We need a replacement filter element for the tank-top return filters on diggers, cranes and loaders, with a bypass built in. Workshops change these in the field and throw the old one away. Count on 30,000 a year. It has to clean 90 l/min of hydraulic oil at 20 micron (beta 2, ISO 16889), with at least 0.3 m² of filter area so it lasts the service interval, and lose no more than 0.3 bar when new. Oil runs from -25 to +95 °C. When the element is clogged or the oil is cold, the bypass should start to open between 1.3 and 1.7 bar and, fully open, leave at least 250 mm² of passage. The element itself must stand 10 bar from outside without collapsing (ISO 2941).

The housing is fixed. Clean oil leaves through a plain 41 mm spigot, 20 mm tall, standing on a flat shoulder. The flat cover closes 249.5 mm above that shoulder, give or take 2 mm, and it's the only thing that can hold the element down. We want 40 to 120 N there: enough against vibration, but still something a mechanic can push shut. Stay within 100 mm diameter so oil gets round it, and under 800 g. The mechanic fits it blind, up to 3 mm off centre, with no tools and nothing to adjust. He must also be able to pull it out from the top by hand, so it has to take a 60 N pull without coming apart.

We're a filter maker running many sizes on shared lines: moulding, wire forming, presswork, potting, pleating, tube rolling, welding and general machining. Die casters, rubber moulders, platers and the usual catalogue suppliers are close by.

The designer's answer:

**What the oil and the housing demand**

Three loads matter. Dirty oil outside presses everything inward, up to 10 bar in the collapse test. The same pressure pushes the top end towards the outlet: on a 52 mm circle, 10 bar gives 1 N/mm² × 2,124 mm² = about 2,100 N. The cover adds at most 120 N. Since pressure already drives the element on to its spigot, the cover force only has to deal with vibration and height tolerance.

**Getting 0.3 m² into a 100 mm circle**

A plain sleeve of filter paper filling the whole space gives only π × 0.1 × 0.25 = 0.08 m², so the paper is pleated. The pack is 82 mm outside and 52.4 mm inside, 189 mm long, with 70 pleats. Each pleat holds about 29.5 mm of web, and 181 mm of its length is free of adhesive: 70 × 29.5 × 181 = 0.37 m². At the root, the folds with their mesh are 2.25 mm wide on a 2.45 mm pitch, so there is no room for many more.

The paper is 0.5 mm phenolic-cured cellulose. Under pressure, the two flanks of a pleat would close on each other and shut off the clean side. A 0.25 mm polyester mesh pleated with the paper keeps that way open. The web's two ends are glued together, 6 mm deep, in one pleat.

**Holding the paper against 10 bar**

The pleat roots bear on a core tube, 52 mm in diameter, of 0.8 mm galvanised steel. Hoop stress is 1 MPa × 26 / 0.8 = 32.5 MPa in a plain wall. If only the 3 mm webs between 4 mm holes carry it, that becomes 32.5 × 7/3 = 76 MPa, well under the sheet's yield. Buckling is the nearer limit, estimated at about 20 bar with both ends held.

A perforated jacket, 86 mm in diameter, keeps hands and the inlet jet off the pleats. It has 2,080 holes of 3 mm, which is 29% open. It weighs about 0.28 kg per millimetre of thickness, so at 1.2 mm it would push the element past 800 g. It is 0.6 mm.

Both tubes are perforated flat, rolled and butt-welded, which asks for a plain margin at the seam and at both ends.

**Closing the pleats' ends**

Any gap at a pleat's end lets dirty oil round the paper. Gaskets would have to follow 70 folds, so the ends are potted 4 mm deep in epoxy, in a sheet-metal cap at each end. Each trough needs an inner wall to keep the epoxy out of the core. The valve body's collar does this at one end and the seal holder at the other.

**Sealing on a plain spigot**

A flat gasket on the shoulder would depend on the cover force. A radial O-ring does not, and it allows some axial movement. A bought 40 × 3.5 ring in NBR sits in a 47 mm gland round the 41 mm spigot. The gland is 3 mm deep, so the squeeze is 0.5/3.5 = 14%.

A groove rolled into thin sheet is awkward, so two drawn pieces form it. The outlet cap has a 45 degree entry cone whose inner end is one wall. A flanged cup, the seal holder, is spot-welded behind it and gives the other wall and the floor. The cone's mouth is 48.7 mm, so it catches a spigot (48.7 - 41)/2 = 3.85 mm off centre.

**A bypass that needs no adjusting**

The valve goes in the top, because the spigot fills the outlet end. It opens inward, as the pressure acts.

A small poppet on an 18 mm seat needs only 38 N of spring, and 2 N of stem friction would shift its setting by 5%. A seat of 39.5 mm mean diameter has 1,225 mm² and needs 184 N, so the same friction matters about 1%. The spring has 3 mm wire, a 27 mm mean diameter and five working turns, which gives 8.4 N/mm. Shortened from 60 to 38 mm it gives 184 N, or 1.5 bar.

The poppet lifts 10 mm, until its tube meets the retainer's floor. The spring is then 28 mm long, against 21 mm solid, and the force is 268 N, or 2.2 bar. Oil enters through eight 8 mm ports, about 395 mm² together, and passes the poppet's rim through a ring gap between 41.4 and 46 mm, about 315 mm².

The poppet is a closed disc. Its stem runs in a drilled centre hole whose two ends are both on the dirty side, so the guide cannot leak into the clean oil. The hole is in a nose that stands 24 mm out of the cap, which leaves 11 mm of stem guided even at full lift.

Body, poppet and retainer are moulded in PA6-GF30. At this volume the tools are justified, and moulded lengths set the preload. Body and poppet are filled from their centres to keep the sealing cones round. The retainer is welded ultrasonically into the body's collar, so the spring force closes within the valve and the cover cannot alter the setting.

**Holding it down and pulling it out**

A rigid element reaching the cover would be loose or crushed over the 4 mm of height variation. A coil spring on top takes this up, and also serves as the handle. It has 3 mm wire, a 49 mm mean diameter and three working turns, for 2.3 N/mm. It stands 70 mm above the cap when free and 45 mm under the cover: 58 N, or 53 to 63 N over the height tolerance. The cover then clears the ports by 21 mm.

The last turn is wound tight and grips the body's 46 mm foot behind a moulded length of thread, 0.6 mm high. It twists on without a fastener.

**Order of assembly**

1. Pleat paper and mesh together, cure them and glue the seam.
2. Weld the seal holder into the outlet cap, stand the core in it, dose epoxy, set the pack in and cure.
3. Slide this into the jacket.
4. Load poppet and spring into the valve body, weld in the retainer and test the opening pressure.
5. Put the valve through its cap from inside and dose the trough. Lower core and jacket through the wet epoxy on to their seats; six pads under the jacket let epoxy pass beneath it. Bond the jacket to the outlet cap.
6. Fit the oiled O-ring, then twist on the hold-down spring.

**Check against the brief**

- Diameter: met, 89 mm over the valve cap.
- Fit between shoulder and cover: met, 204.5 mm over the caps, with the spring filling the rest.
- Mass: met, about 650 g.
- Filter area: met, 0.37 m².
- 20 micron grade: set by the paper specified; to be tested on a finished element.
- Loss when new: estimated at 0.2 bar; to be tested.
- Bypass opening: inside 1.3 to 1.7 bar when new, about 1.35 to 1.68 bar with springs sorted to 5%, 0.4 mm of error in the moulded lengths, 2 N of friction and contact anywhere on the 38.8 to 40.2 mm seat. Not shown for later life: the nylon's creep under 184 N at 95 °C lowers it, and has to be worked out before release.
- Bypass passage: met, about 315 mm² at full lift. It is split into eight ports and a ring gap, so it loses more than one round bore of that area; cold flow is to be tested.
- Collapse at 10 bar: to be tested, with the bypass blocked; the core is estimated to buckle at about 20 bar.
- Cover force: met, 53 to 63 N.
- Off-centre fitting: met, 3.85 mm.
- No tools, nothing to adjust: met.
- 60 N pull: to be tested. The thread is estimated to hold 80 N, and it is a narrow ledge.
- Oil temperature: the materials suit it; the bonds are to be tested hot and cold.

Three points stay open. With ring, gland and spigot all at their loose limits, the squeeze falls to about 7%, and a spigot 0.2 mm off centre in the 41.4 mm bore takes another 0.2/3.5 = 6% from one side. The seal holder's gland must become shallower. Nylon on nylon may weep slightly at the valve seat, past the paper; if the finished element then misses its 20 micron grade, the poppet needs a soft seal. And one weld alone holds the valve spring, so its interference is 0.3 mm a side, to bite even when mouldings vary; its strength at 95 °C under the 268 N of full lift is still to be worked out and tested.

design.py (build123d, millimetres) builds the pieces and their assembly, and ends with product, the parts list, where each made piece names the folder of its shop programs. Its other words: bodies: what moves as one, the first standing still; joins: how the copies of a body hold; joints: a tree, each at 0 in the pose drawn; holds_by: the pair that keeps a setting, or hand, or load; stops: copies that meet at the end of a range; springs: their two ends; order: each copy with the way it comes from, and how far; show: about six seconds of the product at work; stands: false if it is held, hung or bolted down; mounted: what a wall, door or bench holds; part_of: the larger machine; in_place: wound, tied or threaded where it sits; carries: the load of its use; yearly: how many are made in a year; spec: the ratings, loads, sizes and flows of such a product.

FILE: design.py
"""Hydraulic return-line filter element with a 1.5 bar bypass valve. Pieces are drawn about z, which runs from the valve cap's face to the outlet."""
from functools import cache
from itertools import pairwise
from math import acos, cos, degrees, pi, radians, tan

from build123d import *
from build123d.topology import SkipClean


LENGTH = 204.5  # over both caps

# Valve cap
CAP_D, CAP_H = 89, 20
STEP_D, STEP_H, STEP_R, CAP_BEND = 78, 10, 3, 1.6
CAP_T, CAP_BORE = 0.8, 47.5

# Jacket; it stands on the valve body's flange, and its plain end lies over the outlet cap's skirt, up to the round corner
JACKET_D, JACKET_T = 86, 0.6
JACKET_HOLES = dict(d=3, pitch=5, per_row=52, rows=40, first=6.7)
SEAM_TURN = 59.4

# Core tube
CORE_D, CORE_T = 52, 0.8
CORE_HOLES = dict(d=4, pitch=7, per_row=22, rows=28, first=13.2)

# Pleat pack for 90 l/min: 0.37 m2 of phenolic-cured cellulose paper, 20 um (beta 2, ISO 16889), 250 l/m2s of air at 200 Pa
PACK_D, PACK_BORE, PACK_L, PLEATS = 82, CORE_D + 0.4, 189, 70
PAPER_T, MESH_T = 0.5, 0.25  # the mesh lies on the clean side; its two layers meet inside each pleat, back the paper and drain it
FOLD_R = 1.5 * MESH_T
SEAM_DEPTH, POTTED = 6, 4  # epoxy between the paper's two ends, and over the pleats' ends

# Outlet: an entry cone and a gland for the metric O-ring 40 x 3.5, which is squeezed by 14% on the housing's spigot
SPIGOT_D, GLAND_D, GLAND_W = 41, 47, 4.6
ORING_BORE, ORING_CORD = 40, 3.5
OUTLET_PLAY, OUTLET_H, OUTLET_T, OUTLET_BEND = 0.15, 10, 0.6, 1.4
OUTLET_D, CORNER_R = JACKET_D - 2 * (JACKET_T + OUTLET_PLAY), OUTLET_BEND + OUTLET_T
MOUTH_D, CONE_H, OUTLET_BORE = GLAND_D + 1.7, 3.5, SPIGOT_D + 0.4  # the back of the 45 degree cone centres the seal holder
HOLDER_D, HOLDER_T, HOLDER_BORE, HOLDER_H = 66, 0.6, SPIGOT_D + 0.8, CONE_H + GLAND_W

# Valve body
NOSE_D, NOSE_H, NOSE_R = 43, 24, 1.5
FOOT_D, FOOT_H, FOOT_R = 46, 7.5, 0.8
PORT_D, PORT_CIRCLE, PORTS, PORT_TURN, CENTRE_D = 8, 30, 8, 27, 5
# A length of thread holds the hold-down spring's last turn, on the side where its working coils stand far off
BEAD_H, BEAD_CREST, BEAD_FLANK, BEAD_SPAN = 0.6, 0.5, 35, 44

# Inside of the valve body; the flange lies on the cap's ledge and is the floor of the epoxy trough, the collar its inner wall
WALL, FACE_T, DRAFT, ROOT_R = 2.5, 3, 0.75, 1
DRUM_D, DRUM_BORE, DRUM_Z = 52, 46.2, CAP_T + 0.5
COLLAR_D, COLLAR_H = CORE_D - 2 * CORE_T - 0.8, 10
FLANGE_D, FLANGE_R = CAP_D - 2 * CAP_T - 0.5, CAP_BEND + 0.2
PADS, PAD_CIRCLE, PAD_L, PAD_W, PAD_H = 6, JACKET_D - 2 * JACKET_T, 1.8, 4, 1  # the jacket's seat; the epoxy passes between them
SEAT_D, SEAT_Z, SEAT_W, SEAT_TOP_D, SEAT_ROOT_D = 38.8, 4.5, 0.7, 41.6, 42.6  # a 45 degree cone in a raised ring
SLEEVE_D, SLEEVE_END = 9, 3
RIBS, RIB_T, RIB_H = 4, 1.6, 10

# Bypass valve: 184 N on a seat of 39.5 mean diameter opens at 1.5 bar; the poppet is a closed disc whose stem runs in the centre hole
LIFT = 10
POPPET_D, POPPET_T, POPPET_FACE_D, STEM_D, STEM_TIP_D, STEM_L = 41.4, 3, 37.8, 4.7, 4.3, 22
SPRING_D, SPRING_WIRE, SPRING_COILS, SPRING_FITTED, SPRING_FREE = 30, 3, 5, 38, 60
GUIDE_D, GUIDE_H, GUIDE_T = SPRING_D - 2 * SPRING_WIRE - 0.8, SPRING_FITTED - LIFT, 2.2  # a tube that guides the spring and ends the lift

# Spring retainer: a basket whose tongue is welded into the body's collar
RETAINER_D, RETAINER_BORE, RETAINER_T, FLOOR_D = 49.2, 43, 3, SPRING_D + 1.6
LEGS, LEG_W = 6, 7
TONGUE_H, TONGUE_PLAY, WELD_H, WELD_BITE = 3.5, 0.2, 1.5, 0.3  # the tongue's tip pilots it and traps the flash; its root melts into the collar

# Hold-down spring, 2.3 N/mm: 58 N under a cover that stands 45 above the cap, 21 clear of the ports
COIL_D, COIL_WIRE, COIL_TURN, CLOSED_PITCH = 49, 3, 19, 3.05
COIL_RUNS = [(1, CLOSED_PITCH), (0.375, 12), (2.25, 23), (0.375, 12), (1, CLOSED_PITCH)]  # turns, pitch
COIL_L = sum(turns * pitch for turns, pitch in COIL_RUNS)
COIL_GRIP = 15  # degrees by which the last turn is wound tighter than it sits on the body's foot

# Places along the axis
FLANGE_Z = STEP_H + CAP_T
CORE_Z = FLANGE_Z + WALL
COLLAR_Z = CORE_Z + COLLAR_H
JACKET_Z = CORE_Z + PAD_H
JACKET_L = LENGTH - CORNER_R - JACKET_Z
HOLDER_Z = LENGTH - OUTLET_T
CORE_L = HOLDER_Z - HOLDER_T - CORE_Z
PACK_Z = HOLDER_Z - HOLDER_T - PACK_L
ORING_Z = HOLDER_Z - CONE_H - GLAND_W / 2
POPPET_Z = SEAT_Z - (SEAT_D - POPPET_FACE_D) / 2
SPRING_Z = POPPET_Z + POPPET_T
RETAINER_Z = SPRING_Z + SPRING_FITTED + RETAINER_T
RETAINER_H = RETAINER_Z - COLLAR_Z
AXIS_H = CAP_D / 2

SLOPE = tan(radians(DRAFT))
UP = (Align.CENTER, Align.CENTER, Align.MIN)


def turned(corners):
    """A half section through (radius, z) or (radius, z, corner radius), revolved about z."""
    with BuildPart() as part:
        with BuildSketch(Plane.XZ) as section:
            Polygon(*[corner[:2] for corner in corners], align=None)
            for r, z, radius in (corner for corner in corners if len(corner) == 3):
                fillet(section.vertices().sort_by_distance((r, z, 0))[0], radius)
        revolve(axis=Axis.Z)
    return part.part


def ring(d, t, height):
    with BuildPart() as part:
        Cylinder(d / 2, height, align=UP)
        Hole(d / 2 - t)
    return part.part


def perforation(girth, pitch, per_row, **_):
    """From the seam, which keeps a plain margin, to the first hole; and from one staggered row to the next."""
    return (girth - (per_row - 0.5) * pitch) / 2, pitch * cos(radians(30))


def perforated_tube(d, length, t, holes):
    """A band of two hole rows, repeated between plain ends."""
    r = (d - t) / 2
    margin, row = perforation(2 * pi * r, **holes)
    start, end = holes["first"] - row / 2, holes["first"] + (holes["rows"] - 0.5) * row
    with BuildPart() as band:
        add(ring(d, t, 2 * row))
        with Locations([Rot(Z=-degrees((margin + k * holes["pitch"] / 2) / r)) * Pos(r, 0, (k % 2 + 0.5) * row) * Rot(Y=90) for k in range(2 * holes["per_row"])]):
            Cylinder(holes["d"] / 2, 3 * t, mode=Mode.SUBTRACT)
    with SkipClean(), BuildPart() as tube:
        add(ring(d, t, start))
        with Locations([(0, 0, start + k * row) for k in range(0, holes["rows"], 2)]):
            add(band.part)
        add(Pos(Z=end) * ring(d, t, length - end))
    return tube.part


def make_jacket():
    return perforated_tube(JACKET_D, JACKET_L, JACKET_T, JACKET_HOLES)


def make_core_tube():
    return perforated_tube(CORE_D, CORE_L, CORE_T, CORE_HOLES)


def cap_skin(inset):
    """The valve cap's outside (inset 0) or inside (inset CAP_T), from the face to the rim."""
    step, skirt = STEP_D / 2 - inset, CAP_D / 2 - inset
    return [(step, inset, STEP_R - inset), (step, STEP_H + inset, CAP_BEND + inset), (skirt, STEP_H + inset, CAP_BEND + CAP_T - inset), (skirt, CAP_H)]


def make_valve_cap():
    with BuildPart() as cap:
        add(turned([(0, 0), *cap_skin(0), *cap_skin(CAP_T)[::-1], (0, CAP_T)]))
        Hole(CAP_BORE / 2)
    return cap.part


def outlet_skin(inset):
    """The outlet cap's outside or inside, from the axis over the entry cone to the rim; its face lies on z = 0 and its skirt points to -z."""
    mouth, floor, skirt = MOUTH_D / 2 + inset * tan(pi / 8), -CONE_H - inset, OUTLET_D / 2 - inset
    return [(0, floor), (mouth - CONE_H, floor, OUTLET_BEND + inset), (mouth, -inset, CORNER_R - inset), (skirt, -inset, CORNER_R - inset), (skirt, -OUTLET_H)]


def make_outlet_cap():
    with BuildPart() as cap:
        add(turned(outlet_skin(0) + outlet_skin(OUTLET_T)[::-1]))
        Hole(OUTLET_BORE / 2)
    return cap.part


def holder_skin(outset):
    """The seal holder's gland side (outset 0) or back, from the lip to the flange's rim."""
    wall = GLAND_D / 2 + outset
    return [(wall, -HOLDER_H - outset, OUTLET_BEND + outset), (wall, -outset, OUTLET_BEND + HOLDER_T - outset), (HOLDER_D / 2, -outset)]


def make_seal_holder():
    with BuildPart() as holder:
        add(turned([(0, -HOLDER_H), *holder_skin(0), *holder_skin(HOLDER_T)[::-1], (0, -HOLDER_H - HOLDER_T)]))
        Hole(HOLDER_BORE / 2)
    return holder.part


def pleat_flanks(depth, short=0):
    """Start and end of each flank, so deep under the paper's dirty face. The web's two ends meet in one pleat, so far short of its crest."""
    fold = FOLD_R + PAPER_T
    crest, root = PACK_D / 2 - fold, PACK_BORE / 2 + MESH_T + fold
    centres = [Vector(root if k % 2 else crest, 0).rotate(Axis.Z, k * 180 / PLEATS) for k in range(2 * PLEATS + 1)]
    flanks = []
    for k, (a, b) in enumerate(pairwise(centres)):
        side = (b - a).normalized().rotate(Axis.Z, (1 if k % 2 else -1) * degrees(acos((fold + FOLD_R) / (b - a).length)))
        radii = (FOLD_R + depth, fold - depth) if k % 2 else (fold - depth, FOLD_R + depth)
        flanks.append([a + side * radii[0], b - side * radii[1]])
    flanks[0][0] += (flanks[0][1] - flanks[0][0]).normalized() * short
    flanks[-1][1] += (flanks[-1][0] - flanks[-1][1]).normalized() * short
    return flanks


def pleated(depth, t, short=0):
    outside, inside = pleat_flanks(depth, short), pleat_flanks(depth + t, short)
    with BuildPart() as web:
        with BuildSketch():
            with BuildLine():
                for flanks in (outside, inside):
                    for (start, end), (after, _) in pairwise(flanks):
                        Line(start, end)
                        TangentArc(end, after, tangent=end - start)
                    Line(*flanks[-1])
                Line(outside[0][0], inside[0][0])
                Line(outside[-1][1], inside[-1][1])
            make_face()
        extrude(amount=PACK_L, dir=(0, 0, 1))
    return web.part


@cache
def make_pleat_pack():
    return pleated(0, PAPER_T)


@cache
def make_drainage_mesh():
    return pleated(PAPER_T, MESH_T, SEAM_DEPTH)


def make_pleat_seam():
    outer, inner = pleat_flanks(PAPER_T), pleat_flanks(PAPER_T, SEAM_DEPTH)
    with BuildPart() as seam:
        with BuildSketch():
            Polygon(outer[0][0], inner[0][0], inner[-1][1], outer[-1][1], align=None)
        extrude(amount=PACK_L, dir=(0, 0, 1))
    return seam.part


def potted(corners):
    # an epoxy bed round the pack's end; it also fills the blind gaps beside the core and the flange
    with BuildPart() as bed:
        add(turned(corners))
        for layer in (make_pleat_pack(), make_drainage_mesh(), make_pleat_seam()):
            add(Pos(Z=PACK_Z) * layer, mode=Mode.SUBTRACT)
    return bed.part


def make_pads():
    with BuildPart() as pads:
        with BuildSketch(Plane.XY.offset(CORE_Z)):
            with PolarLocations(PAD_CIRCLE / 2, PADS):
                Rectangle(PAD_L, PAD_W)
        extrude(amount=PAD_H)
    return pads.part


def make_valve_bed():
    level, skirt = PACK_Z + POTTED, CAP_D / 2 - CAP_T
    with BuildPart() as bed:
        add(potted([(CORE_D / 2, CORE_Z), (skirt, CORE_Z), (skirt, level), (CORE_D / 2, level)]))
        add([Pos(Z=JACKET_Z) * ring(JACKET_D, JACKET_T, CAP_H), Rot(Z=PORT_TURN) * make_pads()], mode=Mode.SUBTRACT)
    return bed.part


def make_outlet_bed():
    flange, skirt = PACK_Z + PACK_L, OUTLET_D / 2 - OUTLET_T
    return potted([(CORE_D / 2, flange), (HOLDER_D / 2, flange), (HOLDER_D / 2, HOLDER_Z), (skirt, HOLDER_Z, OUTLET_BEND),
                   (skirt, flange - POTTED), (CORE_D / 2, flange - POTTED)])


def make_bead():
    """On the foot's +y side, half a pitch ahead of the spring's last turn, so that it also fits between closed coils."""
    foot, crest, root = FOOT_D / 2, BEAD_CREST / 2, BEAD_CREST / 2 + 2 * BEAD_H * tan(radians(BEAD_FLANK))
    z = -COIL_WIRE / 2 - CLOSED_PITCH * (1.5 - (PORT_TURN - COIL_TURN) / 360)
    with BuildPart() as bead:
        with BuildLine():
            Helix(CLOSED_PITCH, CLOSED_PITCH / 2, foot, center=(0, 0, z))
        with BuildSketch(Plane.XZ):
            Polygon((foot - BEAD_H, z - root), (foot + BEAD_H, z - crest), (foot + BEAD_H, z + crest), (foot - BEAD_H, z + root), align=None)
        sweep(is_frenet=True)
        Box(BEAD_SPAN, 2 * FOOT_D, 2 * FOOT_H, mode=Mode.INTERSECT)
    return bead.part


def make_valve_body():
    face, back, shoulder = -NOSE_H, FACE_T - NOSE_H, DRUM_Z + WALL
    nose = [(0, face), (NOSE_D / 2, face, NOSE_R), (NOSE_D / 2 + SLOPE * (NOSE_H - FOOT_H), -FOOT_H, FOOT_R / 2)]
    foot = [(FOOT_D / 2, -FOOT_H, FOOT_R), (FOOT_D / 2, DRUM_Z, ROOT_R / 2)]
    drum = [(DRUM_D / 2, DRUM_Z + SLOPE * (DRUM_D - FOOT_D) / 2, ROOT_R), (DRUM_D / 2 + SLOPE * (FLANGE_Z - DRUM_Z), FLANGE_Z, ROOT_R)]
    flange = [(FLANGE_D / 2, FLANGE_Z, FLANGE_R), (FLANGE_D / 2, CORE_Z)]
    collar = [(COLLAR_D / 2, CORE_Z, ROOT_R / 3), (COLLAR_D / 2 - SLOPE * COLLAR_H, COLLAR_Z), (DRUM_BORE / 2, COLLAR_Z)]
    seat = [(DRUM_BORE / 2 - SLOPE * (COLLAR_Z - shoulder), shoulder, ROOT_R / 2), (SEAT_ROOT_D / 2, shoulder, ROOT_R / 2),
            (SEAT_TOP_D / 2, SEAT_Z + SEAT_W), (SEAT_D / 2 + SEAT_W, SEAT_Z + SEAT_W), (SEAT_D / 2, SEAT_Z)]
    sleeve = [(SLEEVE_D / 2 + SLOPE * (SLEEVE_END - back), back, ROOT_R), (SLEEVE_D / 2, SLEEVE_END), (0, SLEEVE_END)]
    with BuildPart() as body:
        add(turned([*nose, *foot, *drum, *flange, *collar, *seat, (SEAT_D / 2 - SLOPE * (SEAT_Z - back), back), *sleeve]))
        add([make_bead(), make_pads()])
        with BuildSketch(Plane.XY.offset(back)):  # ribs between the ports
            with PolarLocations(0, RIBS, start_angle=180 / PORTS):
                Rectangle((SEAT_D + WALL) / 2, RIB_T, align=(Align.MIN, Align.CENTER))
        extrude(amount=RIB_H, taper=DRAFT)
        with BuildSketch(Plane.XY.offset(face)):
            with PolarLocations(PORT_CIRCLE / 2, PORTS):
                Circle(PORT_D / 2)
        extrude(amount=FACE_T, taper=DRAFT, mode=Mode.SUBTRACT)
        Hole(CENTRE_D / 2)
    return body.part


def make_poppet():
    guide, lean, top = GUIDE_D / 2, SLOPE * GUIDE_H, POPPET_T + GUIDE_H
    stem = [(0, -STEM_L), (STEM_TIP_D / 2, -STEM_L, ROOT_R / 2), (STEM_D / 2, 0, ROOT_R)]
    disc = [(POPPET_FACE_D / 2, 0), (POPPET_D / 2, (POPPET_D - POPPET_FACE_D) / 2), (POPPET_D / 2, POPPET_T)]
    tube = [(guide, POPPET_T, ROOT_R / 3), (guide - lean, top, ROOT_R / 2), (guide - GUIDE_T + lean, top), (guide - GUIDE_T, POPPET_T, ROOT_R)]
    dimple = [(STEM_D / 2, POPPET_T), (STEM_D / 4, POPPET_T / 2), (0, POPPET_T / 2)]
    return turned(stem + disc + tube + dimple)


def retainer_inside():
    """The retainer's floor and the funnel that leads the spring to it; the floor's back lies on z = 0."""
    return [(0, RETAINER_T), (FLOOR_D / 2, RETAINER_T, ROOT_R / 2), (RETAINER_BORE / 2, RETAINER_H - RETAINER_T)]


def make_spring_retainer():
    rim, tip, weld, pilot = RETAINER_H - RETAINER_T, RETAINER_H + TONGUE_H, DRUM_BORE / 2 + WELD_BITE, DRUM_BORE / 2 - TONGUE_PLAY
    outside = [(0, 0), (FLOOR_D / 2 + WALL - ROOT_R, 0, WALL), (RETAINER_BORE / 2 + WALL, rim), (RETAINER_D / 2, rim), (RETAINER_D / 2, RETAINER_H)]
    tongue = [(weld, RETAINER_H), (weld, RETAINER_H + WELD_H), (pilot, RETAINER_H + WELD_H + WELD_BITE), (pilot, tip, ROOT_R / 2),
              (RETAINER_BORE / 2 + SLOPE * (tip - rim), tip)]
    with BuildPart() as retainer:
        with BuildSketch(Plane.XY.offset(rim)) as star:  # floor and legs, with windows between
            Circle(FLOOR_D / 2 - ROOT_R / 4)
            with PolarLocations(0, LEGS):
                Rectangle(RETAINER_D / 2, LEG_W, align=(Align.MIN, Align.CENTER))
            fillet(star.vertices().sort_by_distance((0, 0, 0))[:2 * LEGS], ROOT_R)
        extrude(amount=-rim, taper=DRAFT)
        with Locations((0, 0, rim)):
            Cylinder(RETAINER_D, RETAINER_H, align=UP)
        add(turned(outside + tongue + retainer_inside()[::-1]), mode=Mode.INTERSECT)
    return retainer.part


def make_valve_spring():
    return ring(SPRING_D, SPRING_WIRE, SPRING_FITTED)


def make_hold_down_spring():
    points, angle, z = [Vector(COIL_D / 2, 0, 0)], 0, 0
    for turns, pitch in COIL_RUNS:
        for _ in range(round(turns * 16)):
            angle, z = angle + 360 / 16, z + pitch / 16
            points.append(Vector(COIL_D / 2, 0, z).rotate(Axis.Z, angle))
    with BuildPart() as spring:
        with BuildLine():
            path = Spline(points)
        with BuildSketch(Plane(path @ 0, z_dir=path % 0)):
            Circle(COIL_WIRE / 2)
        sweep(is_frenet=True)
    return spring.part


def make_o_ring():
    with BuildPart() as seal:
        Torus((ORING_BORE + ORING_CORD) / 2, ORING_CORD / 2)
    return seal.part


def at(z, turn=0):
    """A place on the element's axis, which lies along x."""
    return Location((z, 0, AXIS_H), (0, 90, turn))


if __name__ == "__main__":
    assembly = Compound(children=[
        at(JACKET_Z, SEAM_TURN) * make_jacket(),  # Jacket-1
        at(0) * make_valve_cap(),  # Valve cap-1
        at(LENGTH) * make_outlet_cap(),  # Outlet cap-1
        at(HOLDER_Z) * make_seal_holder(),  # Seal holder-1
        at(ORING_Z) * make_o_ring(),  # Outlet O-ring-1
        at(CORE_Z) * make_core_tube(),  # Core tube-1
        at(PACK_Z) * make_pleat_pack(),  # Pleat pack-1
        at(PACK_Z) * make_drainage_mesh(),  # Drainage mesh-1
        at(PACK_Z) * make_pleat_seam(),  # Pleat seam-1
        at(0) * make_valve_bed(),  # Valve bed-1
        at(0) * make_outlet_bed(),  # Outlet bed-1
        at(0, PORT_TURN) * make_valve_body(),  # Valve body-1
        at(POPPET_Z) * make_poppet(),  # Poppet-1
        at(SPRING_Z) * make_valve_spring(),  # Valve spring-1
        at(RETAINER_Z) * Rot(X=180) * make_spring_retainer(),  # Spring retainer-1
        at(-COIL_L - COIL_WIRE / 2, COIL_TURN) * make_hold_down_spring(),  # Hold-down spring-1
    ])

IN, OUT = [1, 0, 0], [-1, 0, 0]
PHOSPHATED = "#5c574f steel"
EPOXY = {"bought": "two-part epoxy potting paste, thixotropic, oil-resistant, 120 C", "material": "epoxy", "finish": "#b8a070 plastic"}
PORT_MOUTH = (at(-NOSE_H + FACE_T / 2, PORT_TURN) * Pos(X=PORT_CIRCLE / 2)).position
product = {
    "name": "Hydraulic return-line filter element",
    "yearly": 30000,
    "part_of": "hydraulic tank return filter",
    "stands": False,
    "mounted": ["Outlet cap-1"],  # in use it sits on the shoulder of the housing's spigot
    "pieces": {
        "Jacket": {"folder": "jacket", "material": "galvanised steel DX51D", "finish": "zinc steel"},
        "Valve cap": {"folder": "valve_cap", "material": "steel DC01", "finish": "bright polished zinc steel"},
        "Outlet cap": {"folder": "outlet_cap", "material": "galvanised steel DX51D", "finish": "zinc steel"},
        "Seal holder": {"folder": "seal_holder", "material": "galvanised steel DX51D", "finish": "zinc steel"},
        "Core tube": {"folder": "core_tube", "material": "galvanised steel DX51D", "finish": "zinc steel"},
        "Pleat pack": {"folder": "pleat_pack", "material": "card", "finish": "#b4b4a8 paper"},
        "Drainage mesh": {"folder": "drainage_mesh", "material": "fabric", "finish": "#d8d8d0 fabric"},  # polyester monofilament, 0.14 thread, 0.4 openings
        "Valve body": {"folder": "valve_body", "material": "PA6-GF30", "finish": "black plastic"},
        "Poppet": {"folder": "poppet", "material": "PA6-GF30", "finish": "black plastic"},
        "Spring retainer": {"folder": "spring_retainer", "material": "PA6-GF30", "finish": "black plastic"},
        "Valve spring": {"folder": "valve_spring", "material": "spring steel", "finish": PHOSPHATED},
        "Hold-down spring": {"folder": "hold_down_spring", "material": "spring steel", "finish": PHOSPHATED},
        "Pleat seam": EPOXY,
        "Valve bed": EPOXY,
        "Outlet bed": EPOXY,
        "Outlet O-ring": {"bought": "ORING 40x3.5", "material": "rubber NBR"},  # 70 Shore A, fitted oiled
    },
    "bodies": {"element": [], "poppet": ["Poppet-1"]},
    "joins": [
        ["Seal holder-1", "Outlet cap-1", "weld"],  # spot welds through the flange, which the epoxy then seals
        ["Jacket-1", "Outlet cap-1", "glue"],  # a film of epoxy, run in at the cap's corner once the jacket stands on its pads
        *[["Pleat seam-1", copy, "glue"] for copy in ("Pleat pack-1", "Drainage mesh-1")],
        *[["Outlet bed-1", copy, "glue"] for copy in ("Outlet cap-1", "Seal holder-1", "Core tube-1", "Pleat pack-1", "Drainage mesh-1")],
        *[["Valve bed-1", copy, "glue"] for copy in ("Valve cap-1", "Valve body-1", "Core tube-1", "Pleat pack-1", "Drainage mesh-1", "Jacket-1")],
        ["Spring retainer-1", "Valve body-1", "weld"],  # an ultrasonic shear joint; the welder's nest backs the collar
        ["Hold-down spring-1", "Valve body-1", "snap"],  # the last turn also grips the foot all round
    ],
    # the valve spring holds the poppet shut until the oil lifts it; it is also free to turn
    "joints": [{"name": "bypass", "type": "slide", "on": "element", "moves": "poppet", "at": [POPPET_Z, 0, AXIS_H], "axis": IN, "range": [0, LIFT], "holds_by": "load"}],
    "stops": [
        {"joint": "bypass", "at": 0, "between": ["Poppet-1", "Valve body-1"]},
        {"joint": "bypass", "at": LIFT, "between": ["Poppet-1", "Spring retainer-1"]},
    ],

    "springs": [{"copy": "Valve spring-1", "from": ["poppet", [SPRING_Z, 0, AXIS_H]], "to": ["element", [SPRING_Z + SPRING_FITTED, 0, AXIS_H]]}],
    "order": [
        {"group": "pack", "steps": [
            {"put": ["Pleat pack-1"]},
            {"put": ["Drainage mesh-1"], "in_place": "pleated"},  # in one web with the paper
            {"put": ["Pleat seam-1"], "in_place": "poured"},
        ]},
        {"group": "outlet end", "steps": [
            {"put": ["Outlet cap-1"]},
            {"put": ["Seal holder-1"], "from": OUT, "travel": 20},
            {"put": ["Core tube-1"], "from": OUT, "travel": 20},
            {"put": ["Outlet bed-1"], "in_place": "poured"},
            {"put": ["@pack"], "from": OUT, "travel": LENGTH},
        ]},
        {"put": ["Jacket-1"]},
        {"put": ["@outlet end"], "from": OUT, "travel": LENGTH},  # led in by the cap's round corner
        {"group": "valve end", "steps": [
            {"put": ["Valve body-1"]},
            {"put": ["Poppet-1"], "from": IN, "travel": 45},
            {"put": ["Valve spring-1"], "from": IN, "travel": 45},
            {"put": ["Spring retainer-1"], "from": IN, "travel": 45},  # the welder's horn carries it down over the spring to its shoulder
            {"put": ["Valve cap-1"], "from": OUT, "travel": 50},
            {"put": ["Valve bed-1"], "in_place": "poured"},
        ]},
        {"put": ["@valve end"], "from": OUT, "travel": 50},  # valve end down: core and jacket sink through the wet epoxy to their seats
        {"put": ["Outlet O-ring-1"], "from": IN, "travel": 15},  # folded in through the bore
        {"put": ["Hold-down spring-1"], "from": OUT, "travel": 30},  # twisted on behind the bead, which opens its last turn
    ],
    "show": [{"move": {"bypass": LIFT}, "seconds": 2}, {"move": {"bypass": 0}, "seconds": 1.5}, {"move": {"bypass": LIFT}, "seconds": 1.5}, {"move": {"bypass": 0}, "seconds": 1}],
    "carries": [{"on": ["Valve cap-1"], "newtons": 120, "way": IN}],  # proof load of cap and core: twice the fitted hold-down spring's force
    "spec": {
        "size": [LENGTH + COIL_L + COIL_WIRE, CAP_D, CAP_D],
        "grams": 650,
        "celsius": [-25, 95],
        "work": [{"drive": "bypass", "by": "fluid", "out": "bypass", "travel": LIFT}],
        "flows": [{"of": "hydraulic oil", "bar": 2.2, "in": list(PORT_MOUTH), "out": [LENGTH - CONE_H, 0, AXIS_H],
                   "open": {"bypass": LIFT}, "shut": {"bypass": 0}, "bore": 18}],
        "loads": [{"in": "Core tube-1", "bar": 10}],  # collapse rating to ISO 2941, which acts from outside
    },
}
